**Background**

We supply axis drives to a large builder of electronics assembly machines. We need a small AC servo motor for its robot and feeder axes. It runs from our existing 200 V three-phase drive and cables. Terms with the builder are reviewed every year, so the motor must need little hand work and use standard sizes for bought bearings and screws.

**Goals**

- Rated output 100 W: 0.318 N m at 3000 rpm. Peak torque 1.11 N m; top speed 6000 rpm.
- The drive gives 0.84 A rms continuously and 2.9 A rms at peak.
- Rotor inertia at most 0.07 kg cm².
- Absolute position at 20 bits a turn. The turn count is kept on the cable's battery while the drive is off.
- Bearing life of 15,000 h at 3000 rpm with 78 N radial load, 20 mm ahead of the mounting face, and 54 N axial load.
- 100,000 motors a year.

**Constraints**

- Mounting: 40 mm square face, pilot 30 h7 by 2.5 mm, and two M4 socket-head screws on a 46 mm circle, on one diagonal, put in from the motor's side.
- Plain shaft, 8 h6, reaching 25 mm from the mounting face.
- Body at most 95 mm long behind the mounting face and 40 mm wide before coating. Connectors reach at most 35 mm from the shaft axis. Mass at most 0.45 kg.
- No flying leads. Both plugs enter from the same side.
- Power plug: six ways in a row across the motor at 2 mm pitch, 46.5 mm behind the mounting face; earth mates first. Its two M2 screws stand 12 mm apart, 40 mm behind the mounting face, and enter up to 4.5 mm.
- Encoder plug: seven 0.6 mm contacts, a screen shell 12.8 mm long and two M2 screws.
- IP65 with plugs fitted, except at the shaft.
- Air up to 40 °C, bolted to a metal plate; winding within insulation class B.

The designer's answer:

**What the motor has to withstand**

100 W at 3000 rpm (314 rad/s) is 0.318 N m. The side load acts 23.5 mm ahead of the front bearing's centre, so it bends the 8 mm shaft with 78 × 23.5 = 1.83 N m. That gives 32M/πd³ = 36 MPa. Even tripled for the sharp step at the collar, it stays far below the 250 MPa or so that C45 steel bears in rotating bending. Diameter, heat and sealing are harder.

**Fitting a motor between the mounting screws**

1. **The core is 36 mm across.** The M4 screws need a channel along two corners of the 40 mm square. A 3.75 mm radius about each screw axis leaves 0.25 mm round a 7 mm head. It comes within 19.2 mm of the shaft axis, so a 36 mm bore leaves a 1.2 mm wall. A 38 mm core would leave 0.2 mm.

2. **The housing has three pieces.** A 34 mm extruded frame in aluminium 6063-T6 stands between a die-cast flange and a die-cast rear bracket, both A380. A one-piece cast cup would save a joint. But 1° of draft over 34 mm takes 0.6 mm, half the wall beside the channels.

3. **Four M2.5 × 12 screws tie the housing at the free corners.** Two enter from each end, with at least 6 mm of thread in the frame, and the front heads lie 0.5 mm below the mounting face. Screws right through would have to be 45 mm long, an unusual length for M2.5. At 0.4 N m each pulls about 0.4/(0.2 × 0.0025) = 800 N. Friction then holds 0.15 × 1600 × 0.018 = 4.3 N m at each joint against the 1.11 N m peak. Spigots centre the joints and a spring pin clocks each.

**Getting 0.41 N m per ampere from that core**

4. **Twelve separate teeth face ten poles.** A one-piece core would have to be wound through slot mouths about 1.45 mm wide, and the needle's path would stay empty of copper. Separate teeth are wound from outside, with 89 turns of 0.22 mm wire each.

5. **The turns follow from the drive's current.** With 1.5 T in a tooth 3.2 mm wide and 24 mm long, 97% iron, and four coils in series, the constant is 1.5 × 5 × 1.414 × 356 × 0.966 × 1.5 × 76.8×10⁻⁶ × 0.97 = 0.41 N m/A. So 0.84 A gives 0.34 N m, which leaves 0.02 N m for friction and iron loss.

6. **Each tooth is a stack of 48 sheets of M400-50A, 0.5 mm thick.** Sheets of 0.35 mm would save about 1 W at rated speed by estimate, but need 69 to a stack. Copper loses far more: 3 × 0.84² × 11 Ω = 23 W cold and about 31 W at 110 °C. Epoxy fills the slots and carries this heat to core and frame.

7. **The frame is shrunk on with 0.06 mm of grip.** Aluminium outgrows steel by 36 × 11×10⁻⁶ × 90 = 0.036 mm at 110 °C, so about 0.02 mm remains. The mean hoop stress is 70,000 × 0.06/36 = 117 MPa. It is higher in the 1.2 mm walls, which may yield and lose grip. What remains when hot, at the loosest fit, must be worked out before release.

8. **The rotor is 23 mm across its magnets.** As a solid cylinder 28 mm long it weighs 90 g and has 90 × 1.15²/2 = 60 g cm², or 0.06 kg cm². At 25 mm it would be 0.08 and miss the limit. Glass binding brings it to 23.3 mm in a 24 mm bore, which leaves 0.34 mm a side.

**Holding the shaft and the code disc still**

9. **The rear bearing is fixed and the front one floats.** The fixed bearing stands next to the encoder, so little shaft length can grow between them. A wave washer loads the front bearing with about 20 N. It can't hold a 54 N pull, so a steel plate clamps the rear outer ring.

10. **The bearings are a 698 in front and a 626 behind.** Over a span of 42.3 mm the side load puts 121 N on the front and 43 N on the rear. The rear also takes 54 + 20 N of thrust: P = 0.56 × 43 + 1.55 × 74 = 139 N. With C = 2.34 kN, life is (2340/139)³ × 10⁶/(60 × 3000) = 26,000 h. The front one, with C = 2.24 kN and 121 N, lasts longer.

11. **The encoder is optical.** Twenty bits is 1.24 arc seconds a step, which is too fine for a simple magnet sensor on the shaft's end. A glass disc with 512 lines needs each line divided by 2048. A magnet in the hub is for the turn counter, which isn't in the model yet; nor are the controller and line driver. The encoder's base sits in a register turned in the same chucking as the bearing seat.

**Power and signals without loose leads**

12. **The phase pins plug into the stator.** Soldered leads would need three hand joints inside the bracket. Instead, a ring board joins the coils in star and carries three receptacles. The power socket slides in from the rear and its pins enter them.

13. **Earth is one strip from plug to bracket.** Its blade stands 1 mm above the others. Its tag is screwed down on a toothed washer against bare metal, and the spring pins carry earth across both joints.

14. **The encoder harness has a service loop.** Seven leads join the board's plug to the socket on the cover, so the cover can lie beside the motor when opened.

15. **Rubber seals the rear.** The cover gasket has a 0.3 mm bead on a 0.8 mm sheet, squeezed 0.3/1.1 = 27%. Another gasket lies under the encoder socket. Sealant closes the metal joints and beds the power socket.

**How the pieces are made at 100,000 a year**

- Frame: extruded, sawn, bored, drilled and tapped; the section is constant, apart from machined details.
- Flange and bracket: die-cast with draft; seats and spigots turned.
- Core sheets, retainer and flat or bent contacts: stamped. Shield: drawn from DC01.
- Tooth insulators and encoder base: moulded in PPS-GF40 for heat.
- Sockets and cover: moulded in PBT-GF30 V0, the sockets round their pins.
- Round pins and coil posts: cold-headed brass.
- Slot liners and phase barriers: die-cut polyester film.
- Shaft: turned and ground. Rotor core and encoder hub: turned.
- Gaskets: compression-moulded NBR.
- Bought: bearings, magnets, wave washer, code disc, sensor chip, connectors, receptacles, inserts, spring pins and screws.

**Assembly and service**

1. Fit insulators, posts and liners to each tooth and wind it.
2. Close twelve teeth to a ring, add the phase barriers and solder on the ring board.
3. Shrink the frame over the core down to a rib in its bore, cast the epoxy and press in the spring pins.
4. Clamp the rear bearing in the bracket. Build the rotor and press the bracket on by the bearing's inner ring.
5. Slide the rotor in, add wave washer and flange, and tighten the tie screws.
6. Slide in the power socket and screw its earth tag down.
7. Fit the encoder base, hub, disc and board, then the shield. Plug the harness in and close the cover on its gasket.

Two screws open the cover for encoder work. The potted stator can't be repaired.

**Check against the brief**

- Rated torque and current: to be tested. The estimate is 0.34 N m at 0.84 A before losses, a thin margin. Winding temperature: to be tested.
- Peak torque: to be tested. The constant alone gives 0.41 × 2.9 = 1.19 N m; with saturation I expect about 1.12, only 1% above target. Friction and iron loss of 0.01 N m would use that up, so the core needs a few more sheets.
- 6000 rpm: the voltage induced in a phase peaks at about 121 V, or 209 V between lines, below the 283 V of a rectified 200 V supply. Torque there is to be tested.
- Inertia: met, about 0.062 kg cm² with hub and disc, against 0.07.
- Bearing life: met for fatigue, 26,000 h against 15,000 h; about 19,000 h if the washer presses with 31 N. The grease's life so near the hot winding isn't shown; the bearing maker has to give it.
- Position and turn count: to be tested, once the missing chips are on the board.
- Size: met. The body is 82.5 mm long (limit 95) and 40 mm wide; the encoder socket reaches 29.3 mm from the axis (limit 35).
- Mass: about 0.4 kg by calculation, against 0.45; to be weighed.
- Mounting face, shaft and power plug: met, with a 30 × 2.5 mm pilot, holes on 46 mm, an 8 × 25 mm shaft, and the plug 46.5 mm and its screws 40 mm behind the face.
- Plugs: both enter from one side, and there are no flying leads. The encoder plug's fit is to be tried with the buyer's cable.
- IP65: to be tested. The gasket is squeezed least, 15 to 20%, across the power socket's drafted rear face.
- Standard bearings and screws: met, except for the sealing cover screws and the socket's screws with captive washers. A question to the buyer: may these two kinds stay, since loose seals and washers would add hand work? Hand work: not costed; wrapping and soldering 24 coil ends has to be timed.

**Weak spots still open**

- The yoke thins to 1.5 mm at the joints between teeth and probably runs near 1.7 T there, which raises iron loss. How much this takes from the rated torque must be calculated.
- The plug's M2 threads leave 0.5 mm to the frame's end. If that edge fails a tightening test, the frame must be longer.
- The encoder board may reach 99 °C on a bare plate, so its parts and leads are rated to at least 105 °C. The 99 °C is an estimate; the board is still to be measured at rated load in 40 °C air.

design.py (build123d, millimetres) builds the pieces and their assembly, and ends with product, the parts list, where each made piece names the folder of its shop programs. Its other words: bodies: what moves as one, the first standing still; joins: how the copies of a body hold; joints: a tree, each at 0 in the pose drawn; flexible: thin and springy; cables: drawn only; order: each copy with the way it comes from, and how far; show: about six seconds of the product at work; stands: false if it is held, hung or bolted down; mounted: what a wall, door or bench holds; in_place: wound, tied or threaded where it sits; carries: the load of its use; yearly: how many are made in a year; spec: the ratings, loads, sizes and flows of such a product; drives: what moves each axis; tools: tool points with their payload. Part 1 of 2:

FILE: design.py
"""AC servo motor: 100 W, 200 V, 3000 rpm, 40 mm frame, 20-bit absolute encoder.

Motor coordinates: z runs along the shaft from the mounting face to the rear, and +y is the side with the sockets.
"""
from math import atan2, copysign, cos, degrees, dist, radians, sin, tan

from build123d import *


# Housing
SIDE = 40
CORNER_R, FLANGE_CORNER_R, COVER_CORNER_R = 4, 3.5, 2.5
EAR_Z, FRAME_Z, BRACKET_Z, GASKET_Z, BODY_L = 5, 7.5, 41.5, 50.5, 82.5
PILOT_D, PILOT_H = 30, 2.5  # 40 mm servo flange: pilot 30 h7, two M4 screws on a 46 circle
MOUNT_PCD, MOUNT_D, MOUNT_ANGLE = 46, 4.3, 45
GROOVE_AT, GROOVE_R, GROOVE_EDGE_R, GROOVE_FOOT_R = 12.5, 3.75, 1.8, 0.4  # room for the mounting screws
PLUG_HOLE_X, PLUG_HOLE_Z = 6, 40  # M2, for the power plug, whose screws may enter 4.5 deep
BORE_D, STOP_D, STOP_L, STOP_RAMP_L = 36, 35.4, 1.5, 1  # the core stops on a rib in the bore
KEY_ANGLE, KEY_W, KEY_REACH, KEY_PLAY = -30, 3, 19.1, 0.15  # a tab of the connection board clocks the core in a groove of the frame
FRONT_SPIGOT_ID, FRONT_SPIGOT_H, REAR_SPIGOT_ID, REAR_SPIGOT_H = 34.5, 1.4, 32.4, 2.4  # the front one clears a core that is a sheet too long
SPIGOT_GAP = 64  # the rear spigot is open over so many degrees at the socket
DOWEL_AT, DOWEL_D, DOWEL_L, DOWEL_WALL, DOWEL_SLIT = (11, -17.4), 2, 6, 0.4, 0.2
TIE_AT = [(15.8, -15.8), (-15.8, 15.8)]
TIE_HOLE_D, TIE_HEAD_D, TIE_FRONT_Z, TIE_SEAT_Z, TIE_L, TIE_TAP_L = 3, 5, 3, 47.5, 12, 9  # the front heads lie below the mounting face
FLANGE_HUB_D, FLANGE_HUB_Z, FLANGE_ROOM_Z, FLANGE_WEB_Z, SHAFT_HOLE_D = 23, 6.8, 4.8, 2.5, 8.5
FLANGE_POCKETS, FLANGE_RIBS, FLANGE_RIB_W = (33, 24.4), 4, 2
BRACKET_HUB_D, BRACKET_ROOM_D, BRACKET_RIB_W, BRACKET_FACE_Z, BRACKET_WEB_Z, CHEEK_Y = 22, 33.4, 5.4, 43, 46.2, 13
CAST_DRAFT, CORE_DRAFT, CAST_R, MOULD_DRAFT = 1, 3, 0.8, 0.6
LEAD_IN, SLIP, MOULD_PLAY = 0.3, 0.02, 0.1
STATOR_SHRINK, CORE_PRESS, JOURNAL_PRESS, SEAT_PLAY = 0.06, 0.03, 0.005, 0.01  # the frame keeps 0.02 of its grip at 110 C
M2, M2_5, M3, M2_CLOSE, M2_CLEAR, M3_CLEAR = 2, 2.5, 3, 2.2, 2.4, 3.2

# Bearings 698 and 626 (bore, inner ring, outside, width); each lasts 25,000 h or more at the shaft's rated loads
FRONT_BEARING, FRONT_BEARING_Z = (8, 11.5, 19, 6), 0.5
REAR_BEARING, BEARING_NIP = (6, 10.2, 19, 6), 0.2  # it stands so far out of its seat, for the retainer to clamp it
WAVE_OD, WAVE_ID, WAVE_T, WAVE_GAP, WAVE_FREE, WAVES = 18.6, 13.2, 0.2, 1, 1.6, 3
RETAINER_D, RETAINER_ID, RETAINER_EAR_D, RETAINER_T = 22, 13, 6.3, 2
RETAINER_AT = [(12.8, 0), (-12.8, 0)]
REGISTER_D, REGISTER_PLAY = 15, 0.05

# Shaft and rotor
SHAFT_D, SHAFT_OUT, SHAFT_CHAMFER = 8, 25, 0.5  # 8 h6 shaft end
COLLAR_D, CORE_BORE, NECK_D, TAIL_D, TAIL_Z = 11, 10, 8.5, 5, 60.5
FLAT_X, FLAT_Z, FLAT_L, STEP_CHAMFER = -2.1, 58, 4, (0.15, 0.4)
CORE_D, CORE_LIP_D, CORE_LIP_L, CORE_GRIP_L = 18.6, 19.6, 1, 12
POLES, MAGNET_D, MAGNET_Z, MAGNET_L, MAGNET_ARC = 10, 23, 8.4, 28, 34
BINDING_T = 0.16

# Stator: 12 slots, 10 poles; a tooth lies along +x
TEETH, STATOR_BORE = 12, 24
STACK_END, SHEET_T, SHEETS = 33.6, 0.5, 48
TOOTH_W, TIP_W, TIP_X, YOKE_X, PUNCH_R = 3.2, 4.8, 12.7, 16, 0.25
TONGUE_AT, TONGUE_R, PEG_X, PEG_D, PEG_L = 17.3, 0.35, 16.4, 1, 0.9
INTERLOCK_AT, INTERLOCK_D, INTERLOCK_H, INTERLOCK_PRESS = [(13.2, 0), (14.8, 0)], 0.8, 0.25, 0.01
LINER_T, LINER_R, LINER_TIP_Y, LINER_YOKE_Y, LINER_LAP = 0.125, 0.15, 3.2, 4.1, 1.2  # the liner laps so far over each insulator
BARRIER_T, BARRIER_FROM, BARRIER_W = 0.19, 12.6, 3.8
INSULATOR_D, INSULATOR_H, INNER_WALL_W, OUTER_WALL_W, SADDLE_H, SADDLE_R = 33.7, 3.6, 5.8, 7, 1.6, 0.4
LEDGE_D, LEDGE_H, WRAP_ROOM_W = 35.1, 2.3, 1.8
WIRE_D, WIRE_PITCH, LAYER_PITCH, LAYERS, PLACES = 0.22, 0.25, 0.225, 8, 12  # the pitch is the size over the enamel; the layers nest
LAST_TURNS = 8  # the last layer lies only where the slot is wide
POST_X, POST_Y, POST_FOOT, POST_L, POST_HOLE_D = 16.6, 1.6, 0.7, 4, 0.56
RING_BOARD_D, RING_BOARD_ID, RING_BOARD_T, RING_HOLE_D = 35.2, 24.6, 0.8, 0.8
RECEPTACLE_Y, RECEPTACLE_PITCH, RECEPTACLE_D, RECEPTACLE_L, RECEPTACLE_TAIL_L = 13.5, 3.4, 1.4, 3, 0.7
RECEPTACLE_MOUTH_D, RECEPTACLE_CLIP_D, RECEPTACLE_BORE = 1.1, 0.7, 0.9
POTTING_Z, POTTING_NOSE_D = (5.5, 38.8), 33.6

# Power socket; on both sockets x runs to the rear, y across the motor and z outward
PIN_D, PIN_PITCH, PIN_POINT = 0.6, 2, 0.15
PIN_COLLAR_D, PIN_COLLAR_T = 0.8, 0.3
BLADE_W, BLADE_T, BLADE_TOP, EARTH_TOP = 0.6, 0.4, 6.2, 7.2
BLADE_R, BLADE_FOOT, JOG_X, BLADE_TIP_Z = 0.4, (1.2, 1), (-1.2, -4.4), 39
POWER_Z, POCKET_L, POCKET_W, POCKET_FLOOR, PEDESTAL_SIZE = 46.5, 13.2, 4.4, 2.7, (2.8, 1.7, 0.3)
END_KEY_W, END_KEY_H = (0.9, 1.25), 0.3  # at the earth's end, and at the other
BLOCKS, BLOCK_L, BLOCK_TOP, BLOCK_GROOVE = 4, 1.4, 5.7, 0.5
POWER_W, POWER_TAPER = 14.6, 2  # 0.8 of wall at the pocket's ends
POWER_Y, RAIL_W, RAIL_H = 11.8, 1, 4.6
NOSE_W, NOSE_FLOOR, NOSE_WALL, CUP_W, SHROUD_D = 16.2, 3.6, 0.8, 2.4, 1.8
EARTH_AT, EARTH_ROOT, EARTH_EYE_D, EARTH_W, EARTH_SEAT_D = (11.6, 7.5), (5.3, 1), 4.6, 1.6, 5
LOCK_WASHER_D, LOCK_WASHER_ID, LOCK_WASHER_T, LOCK_WASHER_TEETH = 4.5, 2.2, 0.3, 6  # DIN 6797 A

# Encoder
HUB_D, HUB_FLANGE_D, HUB_FLANGE_T, HUB_SCREW_L, KEY_SLOT_W = 8.4, 14, 7, 4, 4
TURN_MAGNET_D, TURN_MAGNET_T, TURN_MAGNET_SEAT_D = 6, 1.5, 6.1
DISC_D, DISC_ID, DISC_T, DISC_Z, DISC_PLAY = 21, 10, 1, 61.5, 0.1
BASE_D, BASE_ROOM_D, BASE_FLOOR_T, BASE_HOLE_D, BASE_SPIGOT_H, BASE_SEAT_H = 31.1, 28.2, 1.5, 9.6, 1.4, 3
BASE_SCREW_R, BOARD_SCREW_R, BOARD_SCREW_ANGLES, BASE_POST_D, BASE_PILOT_D, BASE_PILOT_L = 11.8, 13, (30, 120, 240), 4.2, 1.8, 6.5
BASE_NECK_D, BASE_RIM_D, BASE_CORE_D, BASE_CORE_L = 30.8, 30.5, 2.4, 6.5
BASE_FLAT_X = -15  # a flat for the gate, 0.7 inside the shield
BOARD_D, BOARD_T, BOARD_Z = 31, 1, 65
BOARD_PEG_AT, BOARD_PEG_D, BOARD_PEG_H, BOARD_PEG_HOLE_D, BOARD_PEG_BOSS_D = [(0, 13.8), (0, -13.8)], 1.5, 1.4, 1.55, 2.4  # in line with the sensor
SENSOR_SIZE, SENSOR_AT = (5, 5, 0.9), (0, -8.3)
HEADER_SIZE, HEADER_AT, HEADER_PITCH, PLUG_SIZE, PLUG_OUT = (9, 2.9, 4.25), (2, 9), 1, (8, 1.9, 3.2), 1.8  # to the JST SH pattern, 7 ways
SHIELD_ID, SHIELD_T, SHIELD_H, SHIELD_R, SHIELD_WINDOW = 31.4, 0.4, 19, 1.6, (11.5, 5.5)
SHIELD_FOOT_R, SHIELD_FLANGE_D, SHIELD_EAR_W, SHIELD_EAR_REACH, SHIELD_FORK_W = 0.4, 33.8, 7, 20, 3.4

# Cover and encoder socket
GASKET_T, GASKET_W, BEAD_H, BEAD_W = 0.8, 2, 0.2, 0.8
COVER_BEAD_H = 0.3  # this bead also seals on the power socket's drafted rear face
GASKET_TAB_D, GASKET_PEG_D, GASKET_PEG_L = 3.2, (2.1, 1.8), 2.5
COVER_WALL, COVER_EDGE_R, COVER_RIB_W, COVER_RIB_ANGLES = 1.6, 1.4, 0.8, (45, 180, 270)
COVER_SCREW_AT = [(16, -8), (-16, 8)]
NOTCH_W, NOTCH_Z, COVER_SEAT_D, COVER_SEAT_Z, COVER_BOSS_D, COVER_BOSS_Z, COVER_SCREW_L = 6.8, 81, 5.9, 80.1, 5.8, 73, 35
COVER_TAP_L, COVER_DRILL_D, COVER_DRILL_L, SHIELD_PLAY = 6.9, 2.5, 7.7, 0.4
PILLAR_SIZE, PILLAR_PITCH, PILLAR_ROOM_D, PAD_BOSS_W, PAD_BOSS_Y, PAD_CORE_D = (5.4, 1.2), 5, 33.4, 3.6, 16.4, 2.2
SOCKET_X, SOCKET_Z = -7, 72
PAD_SIZE, PAD_R, PAD_Y, PAD_WINDOW, PAD_WINDOW_X, PAD_PILOT_D, PAD_PILOT_L = (17.2, 20.6), 3.6, 22.3, (5, 14.4), 0.6, 1.7, 5
SEAL_SIZE, SEAL_R = (16.4, 19.8), 3.3
PLATE_SIZE, PLATE_R, PLATE_T, SOCKET_H, SOCKET_FLOOR = (14.2, 17.2), 2, 0.8, 6.2, 1.8
SOCKET_SCREW_AT, INSERT_AT, INSERT_D, INSERT_L = [(5.1, 6.5), (-5.1, -6.5)], [(-4.8, 6.3), (4.8, -6.3)], 3, 4
TOWER_X, TOWER_Y, TOWER_FRONT_X, TOWER_LUG_Y = 2.9, 4.3, 3.3, 3.9  # 0.8 of wall round the inserts and the mouth
MOUTH_SIZE, BAY_X, BAY_Y, MOUTH_KEY, MOUTH_LEAD_IN = (4, 13.2), 5, (-4, 3.5), (0.4, 6.4), 0.25  # for a plug whose screen is 12.8 long
ENCODER_PINS = [(0, -5), (0, -3), (2, -2), (0, -1), (2, 0), (0, 1), (0, 5)]  # 5 V, 0 V, battery plus and minus, screen, data pair
EMPTY_WAYS, SCREEN_WAY = [(0, 3), (2, 2)], 4
WAY_SIZE, EMPTY_WAY_SIZE, ENCODER_PIN_L, ENCODER_TAIL_Z = (1, 1, 0.2), (0.5, 0.5, 0.4), 7.5, -2.3
WELL_H, WELL_X, WELL_PLAY = 0.6, -1.4, 0.2
HARNESS_D, LOOP_R, LOOP_Y, LOOP_Z = 0.6, 3.3, -5, 75.5
SPRING_T, SPRING_R, SPRING_W, SPRING_SLIT, SPRING_SLIT_Z, SPRING_SLOT_W = 0.15, 0.3, 2.1, 0.3, 1.5, 0.45
ANCHOR_Y, ANCHOR_H, ANCHOR_NOTCH = 7.8, 5.8, 0.8
FINGER_Y, FINGER_L, FINGER_LEAN, FINGER_TIP_L, FINGER_KINK = 6.65, 4.5, 8, 1.1, 45  # the plug presses each crown back by 0.35, with 0.3 N or more
FINGER_ROOM_W, FINGER_ROOM_Y, FINGER_ROOM_Z = 2.4, 5.9, 5.5
SPRING_PRESS, BARB_Z, BARB_L, BARB_H = 0.04, 2.5, 1, 0.15
STRAP_X, STRAP_W, STRAP_BOW, STRAP_Y, SPRING_EYE_D, SPRING_HOLE_D = 1.3, 0.7, 1.5, 4.1, 1.4, 0.65

# Worked out from the above
STACK_L = SHEETS * SHEET_T
STACK_Z = STACK_END - STACK_L
TOOTH_ANGLES = [90 + k * 360 / TEETH for k in range(TEETH)]
TURNS = (LAYERS - 1) * PLACES - (LAYERS - 1) // 2 + LAST_TURNS  # 89 a tooth, four in series: 11 ohms a phase; warm, 0.41 N m/A and 1.12 N m at 2.9 A
COIL_BUILD = (LAYERS - 1) * LAYER_PITCH + WIRE_D
COIL_STEPS = [(0, PLACES - LAST_TURNS, LAYERS - 1), (PLACES - LAST_TURNS, PLACES, LAYERS)]  # from place, to place, layers
COIL_X = (TIP_X + YOKE_X - PLACES * WIRE_PITCH) / 2
COIL_WINDOW = (TOOTH_W + 2 * LINER_T, STACK_L + 2 * SADDLE_H)
LINER_L, BARRIER_L = STACK_L + 2 * LINER_LAP, STACK_L + 2 * INSULATOR_H
RING_BOARD_Z = STACK_END + INSULATOR_H
RECEPTACLE_Z = RING_BOARD_Z + RING_BOARD_T
RECEPTACLE_AT = [(k * RECEPTACLE_PITCH, RECEPTACLE_Y) for k in (1, 0, -1)]  # W, V, U
POWER_PIN_Y = [(2.5 - k) * PIN_PITCH for k in range(6)]  # earth, W, V, U, two spare
BLADE_RUN = RECEPTACLE_Y - POWER_Y - BLADE_T / 2
NOSE_X, SHROUD_L = POTTING_Z[1] + MOULD_PLAY - POWER_Z, RECEPTACLE_Z + RECEPTACLE_L + MOULD_PLAY - POTTING_Z[1]
EARTH_EYE = (EARTH_AT[0], EARTH_AT[1] - POWER_Y)
EARTH_SEAT_Z = POWER_Z - BLADE_T / 2 - LOCK_WASHER_T
ENCODER_COLLAR_Z = (WELL_H + SOCKET_FLOOR - WAY_SIZE[2] - PIN_COLLAR_T) / 2 - ENCODER_TAIL_Z
POST_COLLAR_Z = LEDGE_H - POST_FOOT
REAR_BEARING_Z = BRACKET_FACE_Z - BEARING_NIP
HUB_Z = REAR_BEARING_Z + REAR_BEARING[3]
FRONT_SEAT_D, REAR_SEAT_D = FRONT_BEARING[2] + SEAT_PLAY, REAR_BEARING[2] + SEAT_PLAY
RIB_ANGLE = degrees(atan2(COVER_SCREW_AT[0][1], COVER_SCREW_AT[0][0]))
GASKET_PEG_AT = [DOWEL_AT, (-DOWEL_AT[0], -DOWEL_AT[1])]
BASE_FLOOR_Z = GASKET_Z + BASE_FLOOR_T
COVER_Z = GASKET_Z + GASKET_T
UP = (Align.CENTER, Align.CENTER, Align.MIN)
DOWN = (Align.CENTER, Align.CENTER, Align.MAX)


def polar(radius, angle):
    return radius * cos(radians(angle)), radius * sin(radians(angle))


BASE_SCREW_AT = [polar(BASE_SCREW_R, RIB_ANGLE + a) for a in (0, 180)]
BOARD_SCREW_AT = [polar(BOARD_SCREW_R, a) for a in BOARD_SCREW_ANGLES]
POST_AT = [tuple(Vector(POST_X, y).rotate(Axis.Z, a))[:2] for a in TOOTH_ANGLES for y in (-POST_Y, POST_Y)]


def level(z):
    return Plane.XY.offset(z)


def socket_side(x, y, z):
    """A plane that faces the way the sockets do, with its x to the rear."""
    return Plane((x, y, z), x_dir=(0, 0, 1), z_dir=(0, 1, 0))


def at_height(points, z):
    return [(x, y, z) for x, y in points]


def contour(*corners):
    """A face through corners (x, y), or (x, y, radius) where they are rounded."""
    points = [c[:2] for c in corners]
    clockwise = sum(a[0] * b[1] - a[1] * b[0] for a, b in zip(points, points[1:] + points[:1])) < 0
    with BuildSketch() as face:
        Polygon(*(points[::-1] if clockwise else points), align=None)
        for radius in sorted({c[2] for c in corners if c[2:]}):
            places = [c[:2] for c in corners if c[2:] == (radius,)]
            fillet([v for v in face.vertices() if any(dist((v.X, v.Y), p) < 1e-4 for p in places)], radius)
    return face.sketch


def turned(*corners):
    """The half section through corners (diameter, z), to revolve about z."""
    return Plane.XZ * contour(*[(c[0] / 2, *c[1:]) for c in corners])


def ring(outside, inside):
    with BuildSketch() as face:
        Circle(outside / 2)
        Circle(inside / 2, mode=Mode.SUBTRACT)
    return face.sketch


def rounded(size, radius):
    with BuildSketch() as face:
        RectangleRounded(*size, radius)
    return face.sketch


def drafted(plane, sketch, height, angle):
    """The sketch raised from the plane, or sunk if height is negative, with walls that lean in by the draft angle."""
    solids = []
    for face in sketch.faces():
        with BuildPart() as prism:
            extrude(face, height, dir=(0, 0, 1))
            walls = prism.faces().filter_by(lambda f: abs(f.normal_at().Z) < 0.5)
            draft(walls, Plane.XY, angle if height > 0 else -angle)
        solids.append(plane * prism.solid())
    return Part(solids)


def wedge(angle):
    return contour((0, 0), polar(SIDE, -angle / 2), polar(SIDE, angle / 2))


def body_section(corner=CORNER_R, socket_corner=CORNER_R, inset=0):
    """The square section with its two grooved corners."""
    h, g = SIDE / 2 - inset, GROOVE_AT - inset
    edge, root = max(GROOVE_EDGE_R - inset, 0.8), GROOVE_R + inset
    return contour((h, -h, corner - inset), (h, g, edge), (g, g, root), (g, h, edge),
                   (-h, h, socket_corner - inset), (-h, -g, edge), (-g, -g, root), (-g, -h, edge))


def spigot_section(inside, z, height):
    """The ring that centres an end piece in the frame's bore; it points forward if its height is negative."""
    d, tip = BORE_D - SLIP, z + height
    return turned((inside, z), (d, z), (d, tip - copysign(LEAD_IN, height)), (d - 2 * LEAD_IN, tip), (inside, tip))


def key_outline(play=0):
    """The connection board's tab; with play, its groove in the frame."""
    return Rot(0, 0, KEY_ANGLE) * Pos(KEY_REACH - KEY_W / 2, 0) * rounded((KEY_W + 2 * play, KEY_W + 2 * play), 0.5)


def stop_rib():
    """The corners (diameter, z) of the rib in the frame's bore."""
    return [(BORE_D, STACK_END), (STOP_D, STACK_END), (STOP_D, STACK_END + STOP_L), (BORE_D, STACK_END + STOP_L + STOP_RAMP_L)]


# ---------------------------------------------------------------- housing

def flange_room():
    """Room for the coil ends, between the flange's hub and its spigot."""
    tip, lean = FRAME_Z + FRONT_SPIGOT_H, 2 * tan(radians(CAST_DRAFT))
    return turned((0, FLANGE_HUB_Z), (FLANGE_HUB_D, FLANGE_HUB_Z), (FLANGE_HUB_D + lean * (FLANGE_HUB_Z - FLANGE_ROOM_Z), FLANGE_ROOM_Z, 0.5),
                  (FRONT_SPIGOT_ID - lean * (tip - FLANGE_ROOM_Z), FLANGE_ROOM_Z, 0.5), (FRONT_SPIGOT_ID, tip), (0, tip))


def flange_body():
    """The flange without its seat and holes."""
    outline = rounded((SIDE, SIDE), FLANGE_CORNER_R)
    with BuildPart() as flange:
        # a blend runs round the foot of both grooves
        Box(2 * SIDE, 2 * SIDE, EAR_Z, align=UP)
        add(drafted(level(EAR_Z), body_section(FLANGE_CORNER_R, FLANGE_CORNER_R), FRAME_Z - EAR_Z, CAST_DRAFT))
        fillet(flange.faces().filter_by(Plane.XY).sort_by(Axis.Z)[1].inner_wires().edges(), GROOVE_FOOT_R)
        add(drafted(level(EAR_Z), outline, -EAR_Z, CAST_DRAFT) + drafted(level(EAR_Z), outline, EAR_Z, CAST_DRAFT), mode=Mode.INTERSECT)
        revolve(turned((0, 0), (PILOT_D, 0), (PILOT_D, LEAD_IN - PILOT_H), (PILOT_D - 2 * LEAD_IN, -PILOT_H), (0, -PILOT_H)), Axis.Z)
        revolve(spigot_section(0, FRAME_Z, FRONT_SPIGOT_H), Axis.Z)
        revolve(flange_room(), Axis.Z, mode=Mode.SUBTRACT)
        # cored pockets between hub, ribs and rim
        with BuildSketch(mode=Mode.PRIVATE) as pockets:
            add(ring(*FLANGE_POCKETS))
            with PolarLocations(FLANGE_HUB_D / 2, FLANGE_RIBS, MOUNT_ANGLE):
                Rectangle(FLANGE_HUB_D / 2, FLANGE_RIB_W, mode=Mode.SUBTRACT)
            fillet(pockets.vertices(), 1.5)
        add(drafted(level(FLANGE_ROOM_Z), pockets.sketch, FLANGE_WEB_Z - FLANGE_ROOM_Z, CORE_DRAFT), mode=Mode.SUBTRACT)
        fillet(flange.edges().filter_by_position(Axis.Z, FLANGE_WEB_Z - 0.01, FLANGE_WEB_Z + 0.01).filter_by(
            lambda e: (e @ 0.5).length < BORE_D / 2), CAST_R)
    return flange.part


def make_front_flange():
    seat_d, seat_z = FRONT_SEAT_D, FRONT_BEARING_Z - WAVE_GAP
    with BuildPart() as flange:
        add(flange_body())
        # bearing seat, 19 H7
        revolve(turned((0, -PILOT_H), (SHAFT_HOLE_D, -PILOT_H), (SHAFT_HOLE_D, seat_z), (seat_d, seat_z), (seat_d, FLANGE_HUB_Z - LEAD_IN),
                       (seat_d + 2 * LEAD_IN, FLANGE_HUB_Z), (0, FLANGE_HUB_Z)), Axis.Z, mode=Mode.SUBTRACT)
        with PolarLocations(MOUNT_PCD / 2, 2, MOUNT_ANGLE):
            Hole(MOUNT_D / 2)
        with Locations(*TIE_AT):  # counterbored from the mounting face
            Hole(TIE_HOLE_D / 2)
            Hole(TIE_HEAD_D / 2, TIE_FRONT_Z)
        with Locations((*DOWEL_AT, FRAME_Z)):
            Hole(DOWEL_D / 2, DOWEL_L / 2 + 0.5)
    return flange.part


def make_frame():
    with BuildPart() as frame:
        extrude(level(FRAME_Z) * body_section(), BRACKET_Z - FRAME_Z)
        Hole(BORE_D / 2)
        chamfer(frame.edges().filter_by(GeomType.CIRCLE).group_by(SortBy.RADIUS)[-1], LEAD_IN)
        revolve(turned(*stop_rib()), Axis.Z)
        extrude(key_outline(KEY_PLAY), BRACKET_Z, mode=Mode.SUBTRACT)
        with Locations(*at_height(TIE_AT, FRAME_Z), *at_height(TIE_AT, BRACKET_Z)):  # tapped from both ends
            Hole(M2_5 / 2, TIE_TAP_L)
        with Locations(*[(*DOWEL_AT, z) for z in (FRAME_Z, BRACKET_Z)]):
            Hole(DOWEL_D / 2, DOWEL_L / 2)
        with Locations(*[socket_side(x, SIDE / 2, PLUG_HOLE_Z) for x in (-PLUG_HOLE_X, PLUG_HOLE_X)]):
            CounterSinkHole(M2 / 2, M2 / 2 + 0.1, SIDE / 4, 90)
    return frame.part


def socket_slot():
    """The bracket's tapered slot, with two grooves for the power socket's rails."""
    length = GASKET_Z - BRACKET_Z
    grow = length * tan(radians(POWER_TAPER)) + MOULD_PLAY
    w, rail, low, high = POWER_W / 2 + grow, POWER_W / 2 + RAIL_W + grow, POWER_Y - grow, POWER_Y + RAIL_H + grow
    half = [(rail, low), (rail, high), (w, high), (w, SIDE / 2 + 1)]
    return drafted(level(GASKET_Z), contour(*half, *[(-x, y) for x, y in half[::-1]]), -length, POWER_TAPER)


def bracket_body():
    """The bracket without its spigot, bores and holes."""
    rear = level(GASKET_Z)
    with BuildPart() as bracket:
        add(drafted(rear, body_section(), BRACKET_Z - GASKET_Z, CAST_DRAFT))
        # cored out between hub, rib and the socket's cheeks
        with BuildSketch(mode=Mode.PRIVATE) as room:
            add(ring(BRACKET_ROOM_D, BRACKET_HUB_D))
            Rectangle(SIDE, BRACKET_RIB_W, rotation=RIB_ANGLE, mode=Mode.SUBTRACT)
            with Locations((0, CHEEK_Y)):
                Rectangle(SIDE, SIDE, align=(Align.CENTER, Align.MIN), mode=Mode.SUBTRACT)
            fillet(room.vertices(), 1.2)
        add(drafted(rear, room.sketch, BRACKET_WEB_Z - GASKET_Z, CORE_DRAFT), mode=Mode.SUBTRACT)
        fillet(bracket.edges().filter_by_position(Axis.Z, BRACKET_WEB_Z - 0.01, BRACKET_WEB_Z + 0.01), 0.4)
        add(socket_slot(), mode=Mode.SUBTRACT)
    return bracket.part


def make_rear_bracket():
    seat_d = REAR_SEAT_D
    with BuildPart() as bracket:
        add(bracket_body())
        revolve(Rot(0, 0, 90 + SPIGOT_GAP / 2) * spigot_section(REAR_SPIGOT_ID, BRACKET_Z, -REAR_SPIGOT_H), Axis.Z, 360 - SPIGOT_GAP)
        # room for the retainer, bearing seat 19 H7 and encoder register 15 H7
        revolve(turned((0, BRACKET_Z), (REAR_SPIGOT_ID, BRACKET_Z), (REAR_SPIGOT_ID, BRACKET_FACE_Z), (seat_d + 2 * LEAD_IN, BRACKET_FACE_Z),
                       (seat_d, BRACKET_FACE_Z + LEAD_IN), (seat_d, HUB_Z), (REGISTER_D, HUB_Z), (REGISTER_D, GASKET_Z - LEAD_IN),
                       (REGISTER_D + 2 * LEAD_IN, GASKET_Z), (0, GASKET_Z)), Axis.Z, mode=Mode.SUBTRACT)
        with Locations(*at_height(TIE_AT, GASKET_Z)):
            CounterBoreHole(TIE_HOLE_D / 2, TIE_HEAD_D / 2, GASKET_Z - TIE_SEAT_Z)
        with Locations((*EARTH_AT, GASKET_Z)):  # a bare spot face for the earth's toothed washer
            CounterBoreHole(M2 / 2, EARTH_SEAT_D / 2, GASKET_Z - EARTH_SEAT_Z)
        with Locations(*at_height(RETAINER_AT + BASE_SCREW_AT, GASKET_Z)):
            Hole(M2 / 2)
        with Locations(*at_height(GASKET_PEG_AT, GASKET_Z)):  # the front end of the first takes the spring pin
            Hole(DOWEL_D / 2)
        with Locations(*at_height(COVER_SCREW_AT, GASKET_Z)):
            Hole(M3 / 2, COVER_TAP_L)
            Hole(COVER_DRILL_D / 2, COVER_DRILL_L)
    return bracket.part


def make_retainer():
    with BuildPart() as retainer:
        with BuildSketch() as plate:
            Circle(RETAINER_D / 2)
            SlotCenterToCenter(2 * RETAINER_AT[0][0], RETAINER_EAR_D)
            fillet(plate.vertices().sort_by_distance((0, 0, 0))[:4], 2)
            Circle(RETAINER_ID / 2, mode=Mode.SUBTRACT)
        extrude(amount=RETAINER_T)
        with Locations(*RETAINER_AT):
            Hole(M2_CLOSE / 2)
    return retainer.part


# ---------------------------------------------------------------- stator

def segment_outline():
    """Yoke with tongue and groove, tooth and tip."""
    pitch = 360 / TEETH
    half = [(0, TIP_W / 2), (TIP_X, TIP_W / 2, PUNCH_R), (TIP_X, TOOTH_W / 2, PUNCH_R), (YOKE_X, TOOTH_W / 2, PUNCH_R), (YOKE_X, SIDE), (SIDE, SIDE)]
    with BuildSketch() as sheet:
        add(ring(BORE_D + STATOR_SHRINK, STATOR_BORE))
        add(wedge(pitch), mode=Mode.INTERSECT)
        add(contour(*half, *[(c[0], -c[1], *c[2:]) for c in half[::-1]]), mode=Mode.INTERSECT)
        fillet(sheet.vertices().group_by(Axis.X)[0], PUNCH_R)
        with Locations(polar(TONGUE_AT, pitch / 2)):
            Circle(TONGUE_R - SLIP)
        with Locations(polar(TONGUE_AT, -pitch / 2)):
            Circle(TONGUE_R, mode=Mode.SUBTRACT)
    return sheet.sketch


def make_lamination():
    """One sheet of a core segment. Two half-sheared pegs lock it into the pits of the next."""
    with BuildPart() as lamination:
        extrude(segment_outline(), SHEET_T)
        with Locations((PEG_X, 0)):
            Hole(PEG_D / 2)
        with Locations(*at_height(INTERLOCK_AT, SHEET_T)):
            Cylinder((INTERLOCK_D + INTERLOCK_PRESS) / 2, INTERLOCK_H, align=UP)
        with Locations(*INTERLOCK_AT):
            Cylinder(INTERLOCK_D / 2, INTERLOCK_H, align=UP, mode=Mode.SUBTRACT)
    return lamination.part


def outer_wall(diameter):
    with BuildSketch() as wall:
        with Locations((YOKE_X, 0)):
            Rectangle(SIDE, OUTER_WALL_W, align=(Align.MIN, Align.CENTER))
        Circle(diameter / 2, mode=Mode.INTERSECT)
    return wall.sketch


def insulator_walls():
    with BuildSketch() as walls:
        Rectangle(TIP_X, INNER_WALL_W, align=(Align.MIN, Align.CENTER))
        Circle(STATOR_BORE / 2, mode=Mode.SUBTRACT)
        add(outer_wall(INSULATOR_D))
    return walls.sketch


def make_front_insulator():
    """Caps one end of a tooth: a saddle for the wire between two walls. It is as wide as the tooth, so that the liners lap over it."""
    w = TOOTH_W / 2
    with BuildPart() as insulator:
        extrude(Plane.YZ.offset(TIP_X - LEAD_IN) * contour((-w, 0), (w, 0), (w, SADDLE_H, SADDLE_R), (-w, SADDLE_H, SADDLE_R)),
                YOKE_X - TIP_X + 2 * LEAD_IN)
        add(drafted(Plane.XY, insulator_walls(), INSULATOR_H, MOULD_DRAFT))
        with Locations((PEG_X, 0)):
            Cylinder((PEG_D - MOULD_PLAY) / 2, PEG_L, align=DOWN)
        chamfer(insulator.edges().group_by(Axis.Z)[0], 0.15)
    return insulator.part


def make_rear_insulator():
    """Its outer wall has a ledge with holes for the posts, and is open round them for the wire's wraps; the board rests on what is left."""
    with BuildPart() as insulator:
        add(make_front_insulator())
        add(drafted(Plane.XY, outer_wall(LEDGE_D), LEDGE_H, MOULD_DRAFT))
        with Locations((POST_X, -POST_Y, LEDGE_H), (POST_X, POST_Y, LEDGE_H)):
            Box(WRAP_ROOM_W, WRAP_ROOM_W, INSULATOR_H, align=UP, mode=Mode.SUBTRACT)
            Hole(POST_HOLE_D / 2, LEDGE_H - POST_FOOT)
        with Locations(*INTERLOCK_AT):
            Hole((INTERLOCK_D + 2 * MOULD_PLAY) / 2, INTERLOCK_H + MOULD_PLAY)
    return insulator.part


def make_slot_liner():
    y, t, r = TOOTH_W / 2, LINER_T, LINER_R
    with BuildPart() as liner:
        extrude(contour((TIP_X, LINER_TIP_Y), (TIP_X, y, r + t), (YOKE_X, y, r + t), (YOKE_X, LINER_YOKE_Y), (YOKE_X - t, LINER_YOKE_Y),
                        (YOKE_X - t, y + t, r), (TIP_X + t, y + t, r), (TIP_X + t, LINER_TIP_Y)), LINER_L / 2, both=True)
    return liner.part


def make_phase_barrier():
    """A strip of film that stands in a slot, between its two coils."""
    with BuildPart() as barrier:
        with Locations((BARRIER_FROM + BARRIER_W / 2, 0)):
            Box(BARRIER_W, BARRIER_T, BARRIER_L)
    return barrier.part


def coil_outline(build):
    return rounded([side + 2 * build for side in COIL_WINDOW], SADDLE_R + build)


def make_coil():
    """The wire as it is wound on its tooth."""
    y, z = (side / 2 for side in COIL_WINDOW)

    def spiral(layers, out):
        corners = [(-y - out, z - SADDLE_R)]
        for layer in range(layers):
            build = out + layer * LAYER_PITCH
            corners += [(side * (y + build), end * (z + build), SADDLE_R + build) for side, end in ((-1, -1), (1, -1), (1, 1))]
            corners.append((-y - build - LAYER_PITCH, z + build, SADDLE_R + build) if layer + 1 < layers else (SADDLE_R - y, z + build))
        return corners

    with BuildPart() as coil:
        # the turns of each layer lie side by side as one band, and only the outermost are told apart
        for first, last, layers in COIL_STEPS:
            places = [Plane.YZ.offset(COIL_X + k * WIRE_PITCH) for k in range(first, last)]
            extrude(places[0] * contour(*spiral(layers, 0), *spiral(layers, WIRE_D)[::-1]), len(places) * WIRE_PITCH)
            top = (layers - 1) * LAYER_PITCH + WIRE_D
            groove = coil_outline(top + WIRE_D) - coil_outline(top - WIRE_D / 3)
            extrude([(place * groove).face() for place in places[1:]], WIRE_D / 6, both=True, mode=Mode.SUBTRACT)
    return coil.part


def pin(length, collar_z):
    """Pointed at both ends; a collar and a knurl fix it in the plastic."""
    tip = PIN_D - 2 * PIN_POINT
    with BuildPart() as contact:
        revolve(turned((0, 0), (tip, 0), (PIN_D, PIN_POINT), (PIN_D, length - PIN_POINT), (tip, length), (0, length)), Axis.Z)
        with Locations((0, 0, collar_z)):
            Cylinder(PIN_COLLAR_D / 2, PIN_COLLAR_T, align=UP)
    return contact.part


def make_coil_post():
    return pin(POST_L, POST_COLLAR_Z)


def ring_board_outline():
    with BuildSketch() as outline:
        add(ring(RING_BOARD_D, RING_BOARD_ID))
        add(key_outline())
        fillet(outline.vertices().sort_by_distance((*polar(RING_BOARD_D / 2, KEY_ANGLE), 0))[:2], 0.4)
    return outline.sketch


def make_connection_board():
    with BuildPart() as board:
        extrude(ring_board_outline(), RING_BOARD_T)
        with Locations(*POST_AT, *RECEPTACLE_AT):
            Hole(RING_HOLE_D / 2)
    return board.part


def make_receptacle():
    top, waist = RECEPTACLE_L, RECEPTACLE_L - 1
    with BuildPart() as receptacle:
        revolve(turned((0, -RECEPTACLE_TAIL_L), (PIN_D, -RECEPTACLE_TAIL_L), (PIN_D, 0), (RECEPTACLE_D, 0), (RECEPTACLE_D, top),
                       (RECEPTACLE_MOUTH_D, top), (RECEPTACLE_CLIP_D, waist), (RECEPTACLE_CLIP_D, waist - LEAD_IN),
                       (RECEPTACLE_BORE, waist - LEAD_IN), (RECEPTACLE_BORE, LEAD_IN), (0, LEAD_IN)), Axis.Z)
    return receptacle.part


def make_potting():
    """The cured fill of the slots, and round the coil ends and the connection board.

    It is cast under vacuum in a closed PTFE fixture, with the frame upright. A mandrel keeps the bore free, and its cup, which
    seals on the core's front face, forms the nose. Its vented cap stands on the frame's end, seals in bore and groove and round the
    receptacles, and forms the rear face, just below the plug's screw holes; this fixture is left out.
    """
    step, bore = COIL_X + (PLACES - LAST_TURNS) * WIRE_PITCH, STATOR_BORE + MOULD_PLAY
    (front, top), middle = POTTING_Z, STACK_Z + STACK_L / 2
    half = [(bore / 2 - 1, TIP_W / 2), (TIP_X, TIP_W / 2), (TIP_X, TOOTH_W / 2), (YOKE_X, TOOTH_W / 2), (YOKE_X, 2 * TIP_W), (SIDE / 2, 2 * TIP_W)]
    with BuildPart() as tooth:  # the room that a wound tooth takes
        extrude(contour(*half, *[(x, -y) for x, y in half[::-1]]), STACK_L / 2, both=True)
        for z in (-STACK_L / 2 - INSULATOR_H, STACK_L / 2):
            extrude(level(z) * insulator_walls(), INSULATOR_H)
        extrude(level(STACK_L / 2) * outer_wall(LEDGE_D), LEDGE_H)
        extrude(Plane.YZ.offset(TIP_X) * coil_outline(COIL_BUILD - LAYER_PITCH), step - TIP_X)
        extrude(Plane.YZ.offset(step) * coil_outline(COIL_BUILD), YOKE_X - step)
        with Locations((YOKE_X - LINER_T / 2, 0)):
            Box(LINER_T, 2 * LINER_YOKE_Y, LINER_L)
        with Locations(*[(POST_X, y, STACK_L / 2 + LEDGE_H) for y in (-POST_Y, POST_Y)]):
            Box(WRAP_ROOM_W, WRAP_ROOM_W, INSULATOR_H, align=UP, mode=Mode.SUBTRACT)
            Cylinder(PIN_COLLAR_D / 2, POST_FOOT + POST_L - LEDGE_H, align=UP)
    with BuildPart() as potting:
        revolve(turned((bore, front), (POTTING_NOSE_D, front), (POTTING_NOSE_D, STACK_END), *stop_rib()[1:], (BORE_D, top), (bore, top)), Axis.Z)
        extrude(level(STACK_END) * key_outline(KEY_PLAY), top - STACK_END)
        with Locations(*[Pos(0, 0, middle) * Rot(0, 0, a) for a in TOOTH_ANGLES]):
            add(tooth.part, mode=Mode.SUBTRACT)
            add(Rot(0, 0, 180 / TEETH) * make_phase_barrier(), mode=Mode.SUBTRACT)
        extrude(level(STACK_Z) * (key_outline(KEY_PLAY) - ring(BORE_D + 2 * STATOR_SHRINK, STATOR_BORE)), STACK_L)
        extrude(level(RING_BOARD_Z) * ring_board_outline(), RING_BOARD_T, mode=Mode.SUBTRACT)
        with Locations(*at_height(RECEPTACLE_AT, RECEPTACLE_Z)):
            Cylinder(RECEPTACLE_D / 2, RECEPTACLE_L, align=UP, mode=Mode.SUBTRACT)
    return potting.part


# ---------------------------------------------------------------- rotor

def shaft_steps():
    """(diameter, z where it ends) from the drive end on: output and front journal, collar, core seat, neck, rear journal, tail."""
    return [(SHAFT_D + JOURNAL_PRESS, FRONT_BEARING_Z + FRONT_BEARING[3]), (COLLAR_D, MAGNET_Z - CORE_LIP_L),
            (CORE_BORE + CORE_PRESS, MAGNET_Z + MAGNET_L), (NECK_D, REAR_BEARING_Z), (REAR_BEARING[0] + JOURNAL_PRESS, HUB_Z - 0.3),
            (TAIL_D - SLIP / 2, TAIL_Z)]


def shaft_reliefs():
    """(diameter, from, to) where it is ground smaller, so that the front bearing and the core slide up to their seats."""
    return [(SHAFT_D - JOURNAL_PRESS, -SHAFT_OUT, 0), (CORE_BORE - SLIP, MAGNET_Z - CORE_LIP_L + CORE_GRIP_L, MAGNET_Z + MAGNET_L)]


def make_shaft():
    with BuildPart() as shaft:
        start = -SHAFT_OUT
        for diameter, end in shaft_steps():
            with Locations((0, 0, start)):
                Cylinder(diameter / 2, end - start, align=UP)
            if end >= MAGNET_Z + MAGNET_L:
                chamfer(shaft.edges().group_by(Axis.Z)[-1], *STEP_CHAMFER, reference=shaft.faces().sort_by(Axis.Z)[-1])
            start = end
        for diameter, start, end in shaft_reliefs():
            extrude(level(start) * ring(COLLAR_D, diameter), end - start, mode=Mode.SUBTRACT)
        chamfer(shaft.edges().group_by(Axis.Z)[0], SHAFT_CHAMFER)
        with Locations((FLAT_X - TAIL_D / 2, 0, FLAT_Z)):  # flat for the encoder hub's set screw
            Box(TAIL_D, TAIL_D, FLAT_L, mode=Mode.SUBTRACT)
    return shaft.part


def make_rotor_core():
    mouth = CORE_BORE + 2 * LEAD_IN
    with BuildPart() as core:
        revolve(turned((mouth, -CORE_LIP_L), (CORE_LIP_D, -CORE_LIP_L), (CORE_LIP_D, 0), (CORE_D, 0), (CORE_D, MAGNET_L - LEAD_IN),
                       (CORE_D - 2 * LEAD_IN, MAGNET_L), (mouth, MAGNET_L), (CORE_BORE, MAGNET_L - LEAD_IN), (CORE_BORE, LEAD_IN - CORE_LIP_L)), Axis.Z)
    return core.part


def make_magnet():
    with BuildPart() as magnet:
        revolve(turned((CORE_D + 2 * SLIP, LEAD_IN), (CORE_D + 2 * LEAD_IN, 0), (MAGNET_D, 0), (MAGNET_D, MAGNET_L),
                       (CORE_D + 2 * SLIP, MAGNET_L)), Axis.Z, MAGNET_ARC)
    return magnet.part


def make_binding():
    with BuildPart() as binding:
        extrude(ring(MAGNET_D + 2 * BINDING_T, MAGNET_D), MAGNET_L)
    return binding.part


def ball_track(bore, outside):
    """The radii of a bearing's pitch circle and of its balls."""
    return (outside + bore) / 4, 0.14 * (outside - bore)


def make_inner_ring(bore, shoulder, outside, width):
    pitch, ball = ball_track(bore, outside)
    with BuildPart() as inner:
        extrude(ring(shoulder, bore), width)
        chamfer(inner.edges().filter_by(GeomType.CIRCLE).group_by(SortBy.RADIUS)[0], 0.2)
        with Locations((0, 0, width / 2)):
            Torus(pitch, ball + SLIP, mode=Mode.SUBTRACT)
    return inner.part


def make_outer_ring(bore, shoulder, outside, width):
    """With its balls and both shields."""
    pitch, ball = ball_track(bore, outside)
    with BuildPart() as outer:
        extrude(ring(outside, outside + bore - shoulder), width)
        chamfer(outer.edges().filter_by(GeomType.CIRCLE).group_by(SortBy.RADIUS)[-1], LEAD_IN)
        for z in (0.4, width - 0.4):
            extrude(level(z) * ring(outside - 1, shoulder + 0.5), 0.15, both=True)
        with Locations((0, 0, width / 2)):
            Torus(pitch, ball)  # the row of balls
    return outer.part


def make_wave_washer():
    """At its free height. It takes up the play of both bearings, and then presses the front one with about 20 N."""
    rise = (WAVE_FREE - WAVE_T) / 2
    rims = [Edge.make_spline([Vector(*polar(d / 2, a), z + rise * (1 - cos(radians(WAVES * a)))) for a in range(0, 360, 10)], periodic=True)
            for d, z in ((WAVE_ID, 0), (WAVE_OD, 0), (WAVE_OD, WAVE_T), (WAVE_ID, WAVE_T))]
    with BuildPart() as washer:
        add(Solid(Shell([Face.make_surface_from_curves(a, b) for a, b in zip(rims, rims[1:] + rims[:1])])))
    return washer.part

# ---------------------------------------------------------------- power socket

def blade_corners(y, foot, top):
    """The pointed end of a contact, on which the plug's fork slides."""
    w, neck = BLADE_W / 2, top - 3 * PIN_POINT
    return [(y - w, foot), (y - w, neck), (y - w + PIN_POINT, top), (y + w - PIN_POINT, top), (y + w, neck), (y + w, foot)]


def phase_pin_run(k):
    """The corners of a phase pin where it runs forward, and fans out to its receptacle: one side from the blade, and the other back."""
    start, end, tip, w = POWER_PIN_Y[k + 1], RECEPTACLE_AT[k][0], BLADE_TIP_Z - POWER_Z, BLADE_W / 2
    middle = [(JOG_X[0], start, w), (JOG_X[1], end, w), (tip + 3 * PIN_POINT, end, w), (tip, end, w - PIN_POINT)]
    return [(x, y + side * half) for side in (1, -1) for x, y, half in middle[::side]]


def phase_pin(k):
    """One strip from the plug's pocket to the connection board, bent inside the socket's floor."""
    y, t, knee = POWER_PIN_Y[k + 1], BLADE_T, BLADE_RUN + BLADE_T + 2 * BLADE_R
    with BuildPart() as contact:
        extrude(level(BLADE_RUN) * contour(*phase_pin_run(k)), t)
        extrude(Plane.XZ.offset(-y) * contour((JOG_X[0], BLADE_RUN), (t / 2, BLADE_RUN, BLADE_R + t), (t / 2, knee), (-t / 2, knee),
                                              (-t / 2, BLADE_RUN + t, BLADE_R), (JOG_X[0], BLADE_RUN + t)), BLADE_W / 2, both=True)
        extrude(Plane.YZ * contour(*blade_corners(y, knee, BLADE_TOP)), t / 2, both=True)
    return contact.part


def make_phase_pin_w():
    return phase_pin(0)


def make_phase_pin_v():
    return phase_pin(1)


def make_phase_pin_u():
    return phase_pin(2)


def spare_pin_outline():
    with BuildSketch() as strip:
        add(contour(*blade_corners(0, BLADE_RUN, BLADE_TOP)))
        with Locations((0, BLADE_RUN)):
            RectangleRounded(*BLADE_FOOT, 0.2)
    return strip.sketch


def make_spare_pin():
    """For a brake, which this motor has not; its foot anchors it in the floor."""
    with BuildPart() as contact:
        extrude(Plane.YZ * spare_pin_outline(), BLADE_T / 2, both=True)
    return contact.part


def earth_pin_outline():
    with BuildSketch() as strip:
        with Locations(EARTH_EYE):
            Circle(EARTH_EYE_D / 2)
        SlotCenterPoint((Vector(EARTH_ROOT) + Vector(EARTH_EYE)) / 2, EARTH_ROOT, EARTH_W)
        fillet([v for v in strip.vertices() if abs(dist((v.X, v.Y), EARTH_EYE) - EARTH_EYE_D / 2) < 1e-4 and v.X < EARTH_EYE[0]], 1)
        add(contour(*blade_corners(POWER_PIN_Y[0], EARTH_ROOT[1], EARTH_TOP)))
        with Locations(EARTH_EYE):
            Circle(M2_CLEAR / 2, mode=Mode.SUBTRACT)
    return strip.sketch


def make_earth_pin():
    """Blade and screw tag in one piece. It stands higher than the others, and so mates first."""
    with BuildPart() as contact:
        extrude(Plane.YZ * earth_pin_outline(), BLADE_T / 2, both=True)
    return contact.part


def power_contacts():
    return [make_earth_pin(), *map(phase_pin, range(len(RECEPTACLE_AT))), *[Pos(0, y) * make_spare_pin() for y in POWER_PIN_Y[4:]]]


def power_housing():
    """The power socket without the rooms of its contacts. It stops on the frame's end, and so backs the cover's gasket."""
    front, rear, top = BRACKET_Z - POWER_Z, GASKET_Z - POWER_Z, SIDE / 2 - POWER_Y
    grow, lean = (GASKET_Z - BRACKET_Z) * tan(radians(POWER_TAPER)), top * tan(radians(MOULD_DRAFT))
    with BuildPart() as socket:
        for w, height in ((POWER_W / 2, top), (POWER_W / 2 + RAIL_W, RAIL_H)):
            add(drafted(Plane.XY, contour((front, -w), (rear, -w - grow), (rear, w + grow), (front, w)), height, MOULD_DRAFT))
        # the nose reaches under the frame's wall, and shrouds the receptacles
        with BuildSketch(Plane.YZ.offset(NOSE_X)):
            add(contour((-NOSE_W / 2, 0), (NOSE_W / 2, 0), (NOSE_W / 2 - lean, top), (lean - NOSE_W / 2, top)))
            with Locations((0, -POWER_Y)):
                Circle(BORE_D / 2 - MOULD_PLAY, mode=Mode.INTERSECT)
        extrude(amount=front + lean - NOSE_X)
        with Locations(*[Plane((NOSE_X, y, RECEPTACLE_Y - POWER_Y), z_dir=(-1, 0, 0)) for y, _ in RECEPTACLE_AT]):
            CounterSinkHole(SHROUD_D / 2, SHROUD_D / 2 + 0.15, SHROUD_L, 90)
        # a cup takes the tip of each plug screw and closes its hole; between the two the nose is cored out
        for y, width in ((-PLUG_HOLE_X, CUP_W), (PLUG_HOLE_X, CUP_W), (0, 2 * (PLUG_HOLE_X - NOSE_WALL) - CUP_W)):
            with Locations((PLUG_HOLE_Z + CUP_W / 2 - POWER_Z, y, NOSE_FLOOR)):
                Box(2 * CUP_W, width, top, align=(Align.MAX, Align.CENTER, Align.MIN), mode=Mode.SUBTRACT)
        # two unequal end keys and a block before each of the four live ways let the plug in one way only
        with BuildSketch(mode=Mode.PRIVATE) as pocket:
            RectangleRounded(POCKET_W, POCKET_L, 0.4)
            for end, width in zip((1, -1), END_KEY_W):
                with Locations((0, end * POCKET_L / 2)):
                    Rectangle(width, 2 * END_KEY_H, mode=Mode.SUBTRACT)
        add(drafted(level(top), pocket.sketch, POCKET_FLOOR - top, MOULD_DRAFT), mode=Mode.SUBTRACT)
        wall, edge, last = -POCKET_W / 2 - lean, BLOCK_L - POCKET_W / 2, POWER_PIN_Y[BLOCKS - 1] - PEDESTAL_SIZE[1] / 2
        add(drafted(level(POCKET_FLOOR), contour((wall, last), (edge, last), (edge, POCKET_L / 2 + lean), (wall, POCKET_L / 2 + lean)),
                    BLOCK_TOP - POCKET_FLOOR, MOULD_DRAFT))
        with Locations(*[(edge - BLOCK_L / 2 + lean, y - PIN_PITCH / 2, BLOCK_TOP) for y in POWER_PIN_Y[:BLOCKS - 1]]):
            Box(BLOCK_L, PIN_PITCH - PEDESTAL_SIZE[1], BLOCK_GROOVE, align=DOWN, mode=Mode.SUBTRACT)
        with Locations(*[(0, y, POCKET_FLOOR) for y in POWER_PIN_Y]):
            Box(*PEDESTAL_SIZE, align=UP)  # a pedestal lengthens the creepage path to 2 mm
    return socket.part


def make_power_socket():
    with BuildPart() as socket:
        add(power_housing())
        add(power_contacts(), mode=Mode.SUBTRACT)
    return socket.part


# ---------------------------------------------------------------- encoder

def make_encoder_hub():
    top, pilot = DISC_Z + DISC_T, DISC_ID - DISC_PLAY  # the disc is centred optically within this play
    with BuildPart() as hub:
        revolve(turned((TAIL_D, HUB_Z + LEAD_IN), (TAIL_D + 2 * LEAD_IN, HUB_Z), (HUB_D - 2 * LEAD_IN, HUB_Z), (HUB_D, HUB_Z + LEAD_IN),
                       (HUB_D, DISC_Z - HUB_FLANGE_T), (HUB_FLANGE_D, DISC_Z - HUB_FLANGE_T), (HUB_FLANGE_D, DISC_Z), (pilot, DISC_Z),
                       (pilot, top - LEAD_IN), (pilot - 2 * LEAD_IN, top), (TAIL_D, top)), Axis.Z)
        with Locations((0, 0, top)):
            Hole(TURN_MAGNET_SEAT_D / 2, TURN_MAGNET_T)
        with Locations(Plane((-HUB_FLANGE_D / 2, 0, FLAT_Z), z_dir=(-1, 0, 0))):
            Hole(M3 / 2, HUB_FLANGE_D / 2)
    return hub.part


def make_turn_magnet():
    with BuildPart() as magnet:
        Cylinder(TURN_MAGNET_D / 2, TURN_MAGNET_T, align=DOWN)
    return magnet.part


def make_code_disc():
    with BuildPart() as disc:
        extrude(ring(DISC_D, DISC_ID), DISC_T)
        chamfer(disc.edges().filter_by(GeomType.CIRCLE), 0.1)
    return disc.part


def make_encoder_base():
    spigot, tip, seat_z = REGISTER_D - REGISTER_PLAY, GASKET_Z - BASE_SPIGOT_H, GASKET_Z + BASE_SEAT_H
    with BuildPart() as base:
        revolve(turned((0, tip), (spigot - 2 * LEAD_IN, tip), (spigot, tip + LEAD_IN), (spigot, GASKET_Z), (BASE_D, GASKET_Z), (BASE_D, seat_z),
                       (BASE_NECK_D, seat_z + LEAD_IN), (BASE_RIM_D, BOARD_Z), (0, BOARD_Z)), Axis.Z)
        # the disc's room, with three posts for the board's screws and two bosses for the pegs that locate it
        with BuildSketch(mode=Mode.PRIVATE) as room:
            Circle(BASE_ROOM_D / 2)
            for places, diameter in ((BOARD_SCREW_AT, BASE_POST_D), (BOARD_PEG_AT, BOARD_PEG_BOSS_D)):
                with Locations(*places):
                    Circle(diameter / 2, mode=Mode.SUBTRACT)
            fillet([v for v in room.vertices() if abs(v.Y) > 0.1 and dist((v.X, v.Y), (0, 0)) > BASE_ROOM_D / 2 - 0.01], 0.8)
        add(drafted(level(BOARD_Z), room.sketch, BASE_FLOOR_Z - BOARD_Z, MOULD_DRAFT), mode=Mode.SUBTRACT)
        with Locations(*at_height(BOARD_PEG_AT, BOARD_Z)):
            Cylinder(BOARD_PEG_D / 2, BOARD_PEG_H, align=UP)
        chamfer(base.edges().group_by(Axis.Z)[-1], LEAD_IN)
        with Locations((0, 0, BASE_FLOOR_Z)):
            Hole(BASE_HOLE_D / 2)
        with Locations(*at_height(BASE_SCREW_AT, BASE_FLOOR_Z)):
            Hole(M2_CLEAR / 2, BASE_FLOOR_T)
        with Locations(*at_height(BOARD_SCREW_AT, BOARD_Z)):
            Hole(BASE_PILOT_D / 2, BASE_PILOT_L)
        with Locations(*at_height(BOARD_SCREW_AT, GASKET_Z)):
            Cone(BASE_CORE_D / 2, BASE_CORE_D / 2 - 0.1, BASE_CORE_L, align=UP, mode=Mode.SUBTRACT)
        # a key reaches the hub's set screw through this slot
        w, floor = KEY_SLOT_W / 2, FLAT_Z - KEY_SLOT_W / 2
        extrude(Plane.YZ * contour((-w, floor, 1.5), (w, floor, 1.5), (w + 0.5, BOARD_Z), (-w - 0.5, BOARD_Z)), -BASE_D, mode=Mode.SUBTRACT)
        # the gate's stub stands on this flat, clear of the shield
        lean = (BOARD_Z - GASKET_Z) * tan(radians(MOULD_DRAFT))
        extrude(Plane.XZ * contour((BASE_FLAT_X, GASKET_Z), (BASE_FLAT_X + lean, BOARD_Z), (-BASE_D, BOARD_Z), (-BASE_D, GASKET_Z)),
                BASE_D / 2, both=True, mode=Mode.SUBTRACT)
    return base.part


def make_encoder_board():
    with BuildPart() as board:
        Cylinder(BOARD_D / 2, BOARD_T, align=UP)
        with Locations(*BOARD_SCREW_AT):
            Hole(M2_CLEAR / 2)
        with Locations(*BOARD_PEG_AT):
            Hole(BOARD_PEG_HOLE_D / 2)
    return board.part


def make_sensor():
    with BuildPart() as sensor:
        Box(*SENSOR_SIZE, align=DOWN)
    return sensor.part


def make_header():
    with BuildPart() as header:
        Box(*HEADER_SIZE, align=UP)
        with Locations((0, 0, HEADER_SIZE[2])):
            Box(*PLUG_SIZE, align=DOWN, mode=Mode.SUBTRACT)
    return header.part


def make_harness_plug():
    with BuildPart() as plug:
        Box(*PLUG_SIZE, align=DOWN)
        Box(*HEADER_SIZE[:2], PLUG_OUT, align=UP)
    return plug.part


def make_shield():
    """The cover's pillars clamp its two forked ears to the bare bracket, which earths it."""
    outside = SHIELD_ID + 2 * SHIELD_T
    with BuildPart() as shield:
        revolve(turned((SHIELD_ID, 0, SHIELD_FOOT_R + SHIELD_T), (2 * SIDE, 0), (2 * SIDE, SHIELD_T), (outside, SHIELD_T, SHIELD_FOOT_R),
                       (outside, SHIELD_H, SHIELD_R + SHIELD_T), (0, SHIELD_H), (0, SHIELD_H - SHIELD_T),
                       (SHIELD_ID, SHIELD_H - SHIELD_T, SHIELD_R)), Axis.Z)
        with BuildSketch() as trim:
            add(screw_notches(SHIELD_EAR_W))
            Circle(SHIELD_EAR_REACH, mode=Mode.INTERSECT)
            add(cover_section(GASKET_W + 2 * MOULD_PLAY), mode=Mode.INTERSECT)
            Circle(SHIELD_FLANGE_D / 2)
            fillet([v for v in trim.vertices() if abs(v.Y) > 0.1 and dist((v.X, v.Y), (0, 0)) < SHIELD_FLANGE_D / 2 + 0.01], 0.5)
            add(screw_notches(SHIELD_FORK_W), mode=Mode.SUBTRACT)
        extrude(amount=SHIELD_H, mode=Mode.INTERSECT)
        extrude(Pos(*HEADER_AT, SHIELD_H) * rounded(SHIELD_WINDOW, 1), -SHIELD_T, mode=Mode.SUBTRACT)
    return shield.part


# ---------------------------------------------------------------- cover and encoder socket

def cover_section(inset=0):
    return body_section(CORNER_R, COVER_CORNER_R, inset)


def screw_notches(width):
    """Two slots that run from the cover screws out through the sides."""
    with BuildSketch() as slots:
        for x, y in COVER_SCREW_AT:
            SlotCenterPoint((1.5 * x, y), (x, y), width)
    return slots.sketch
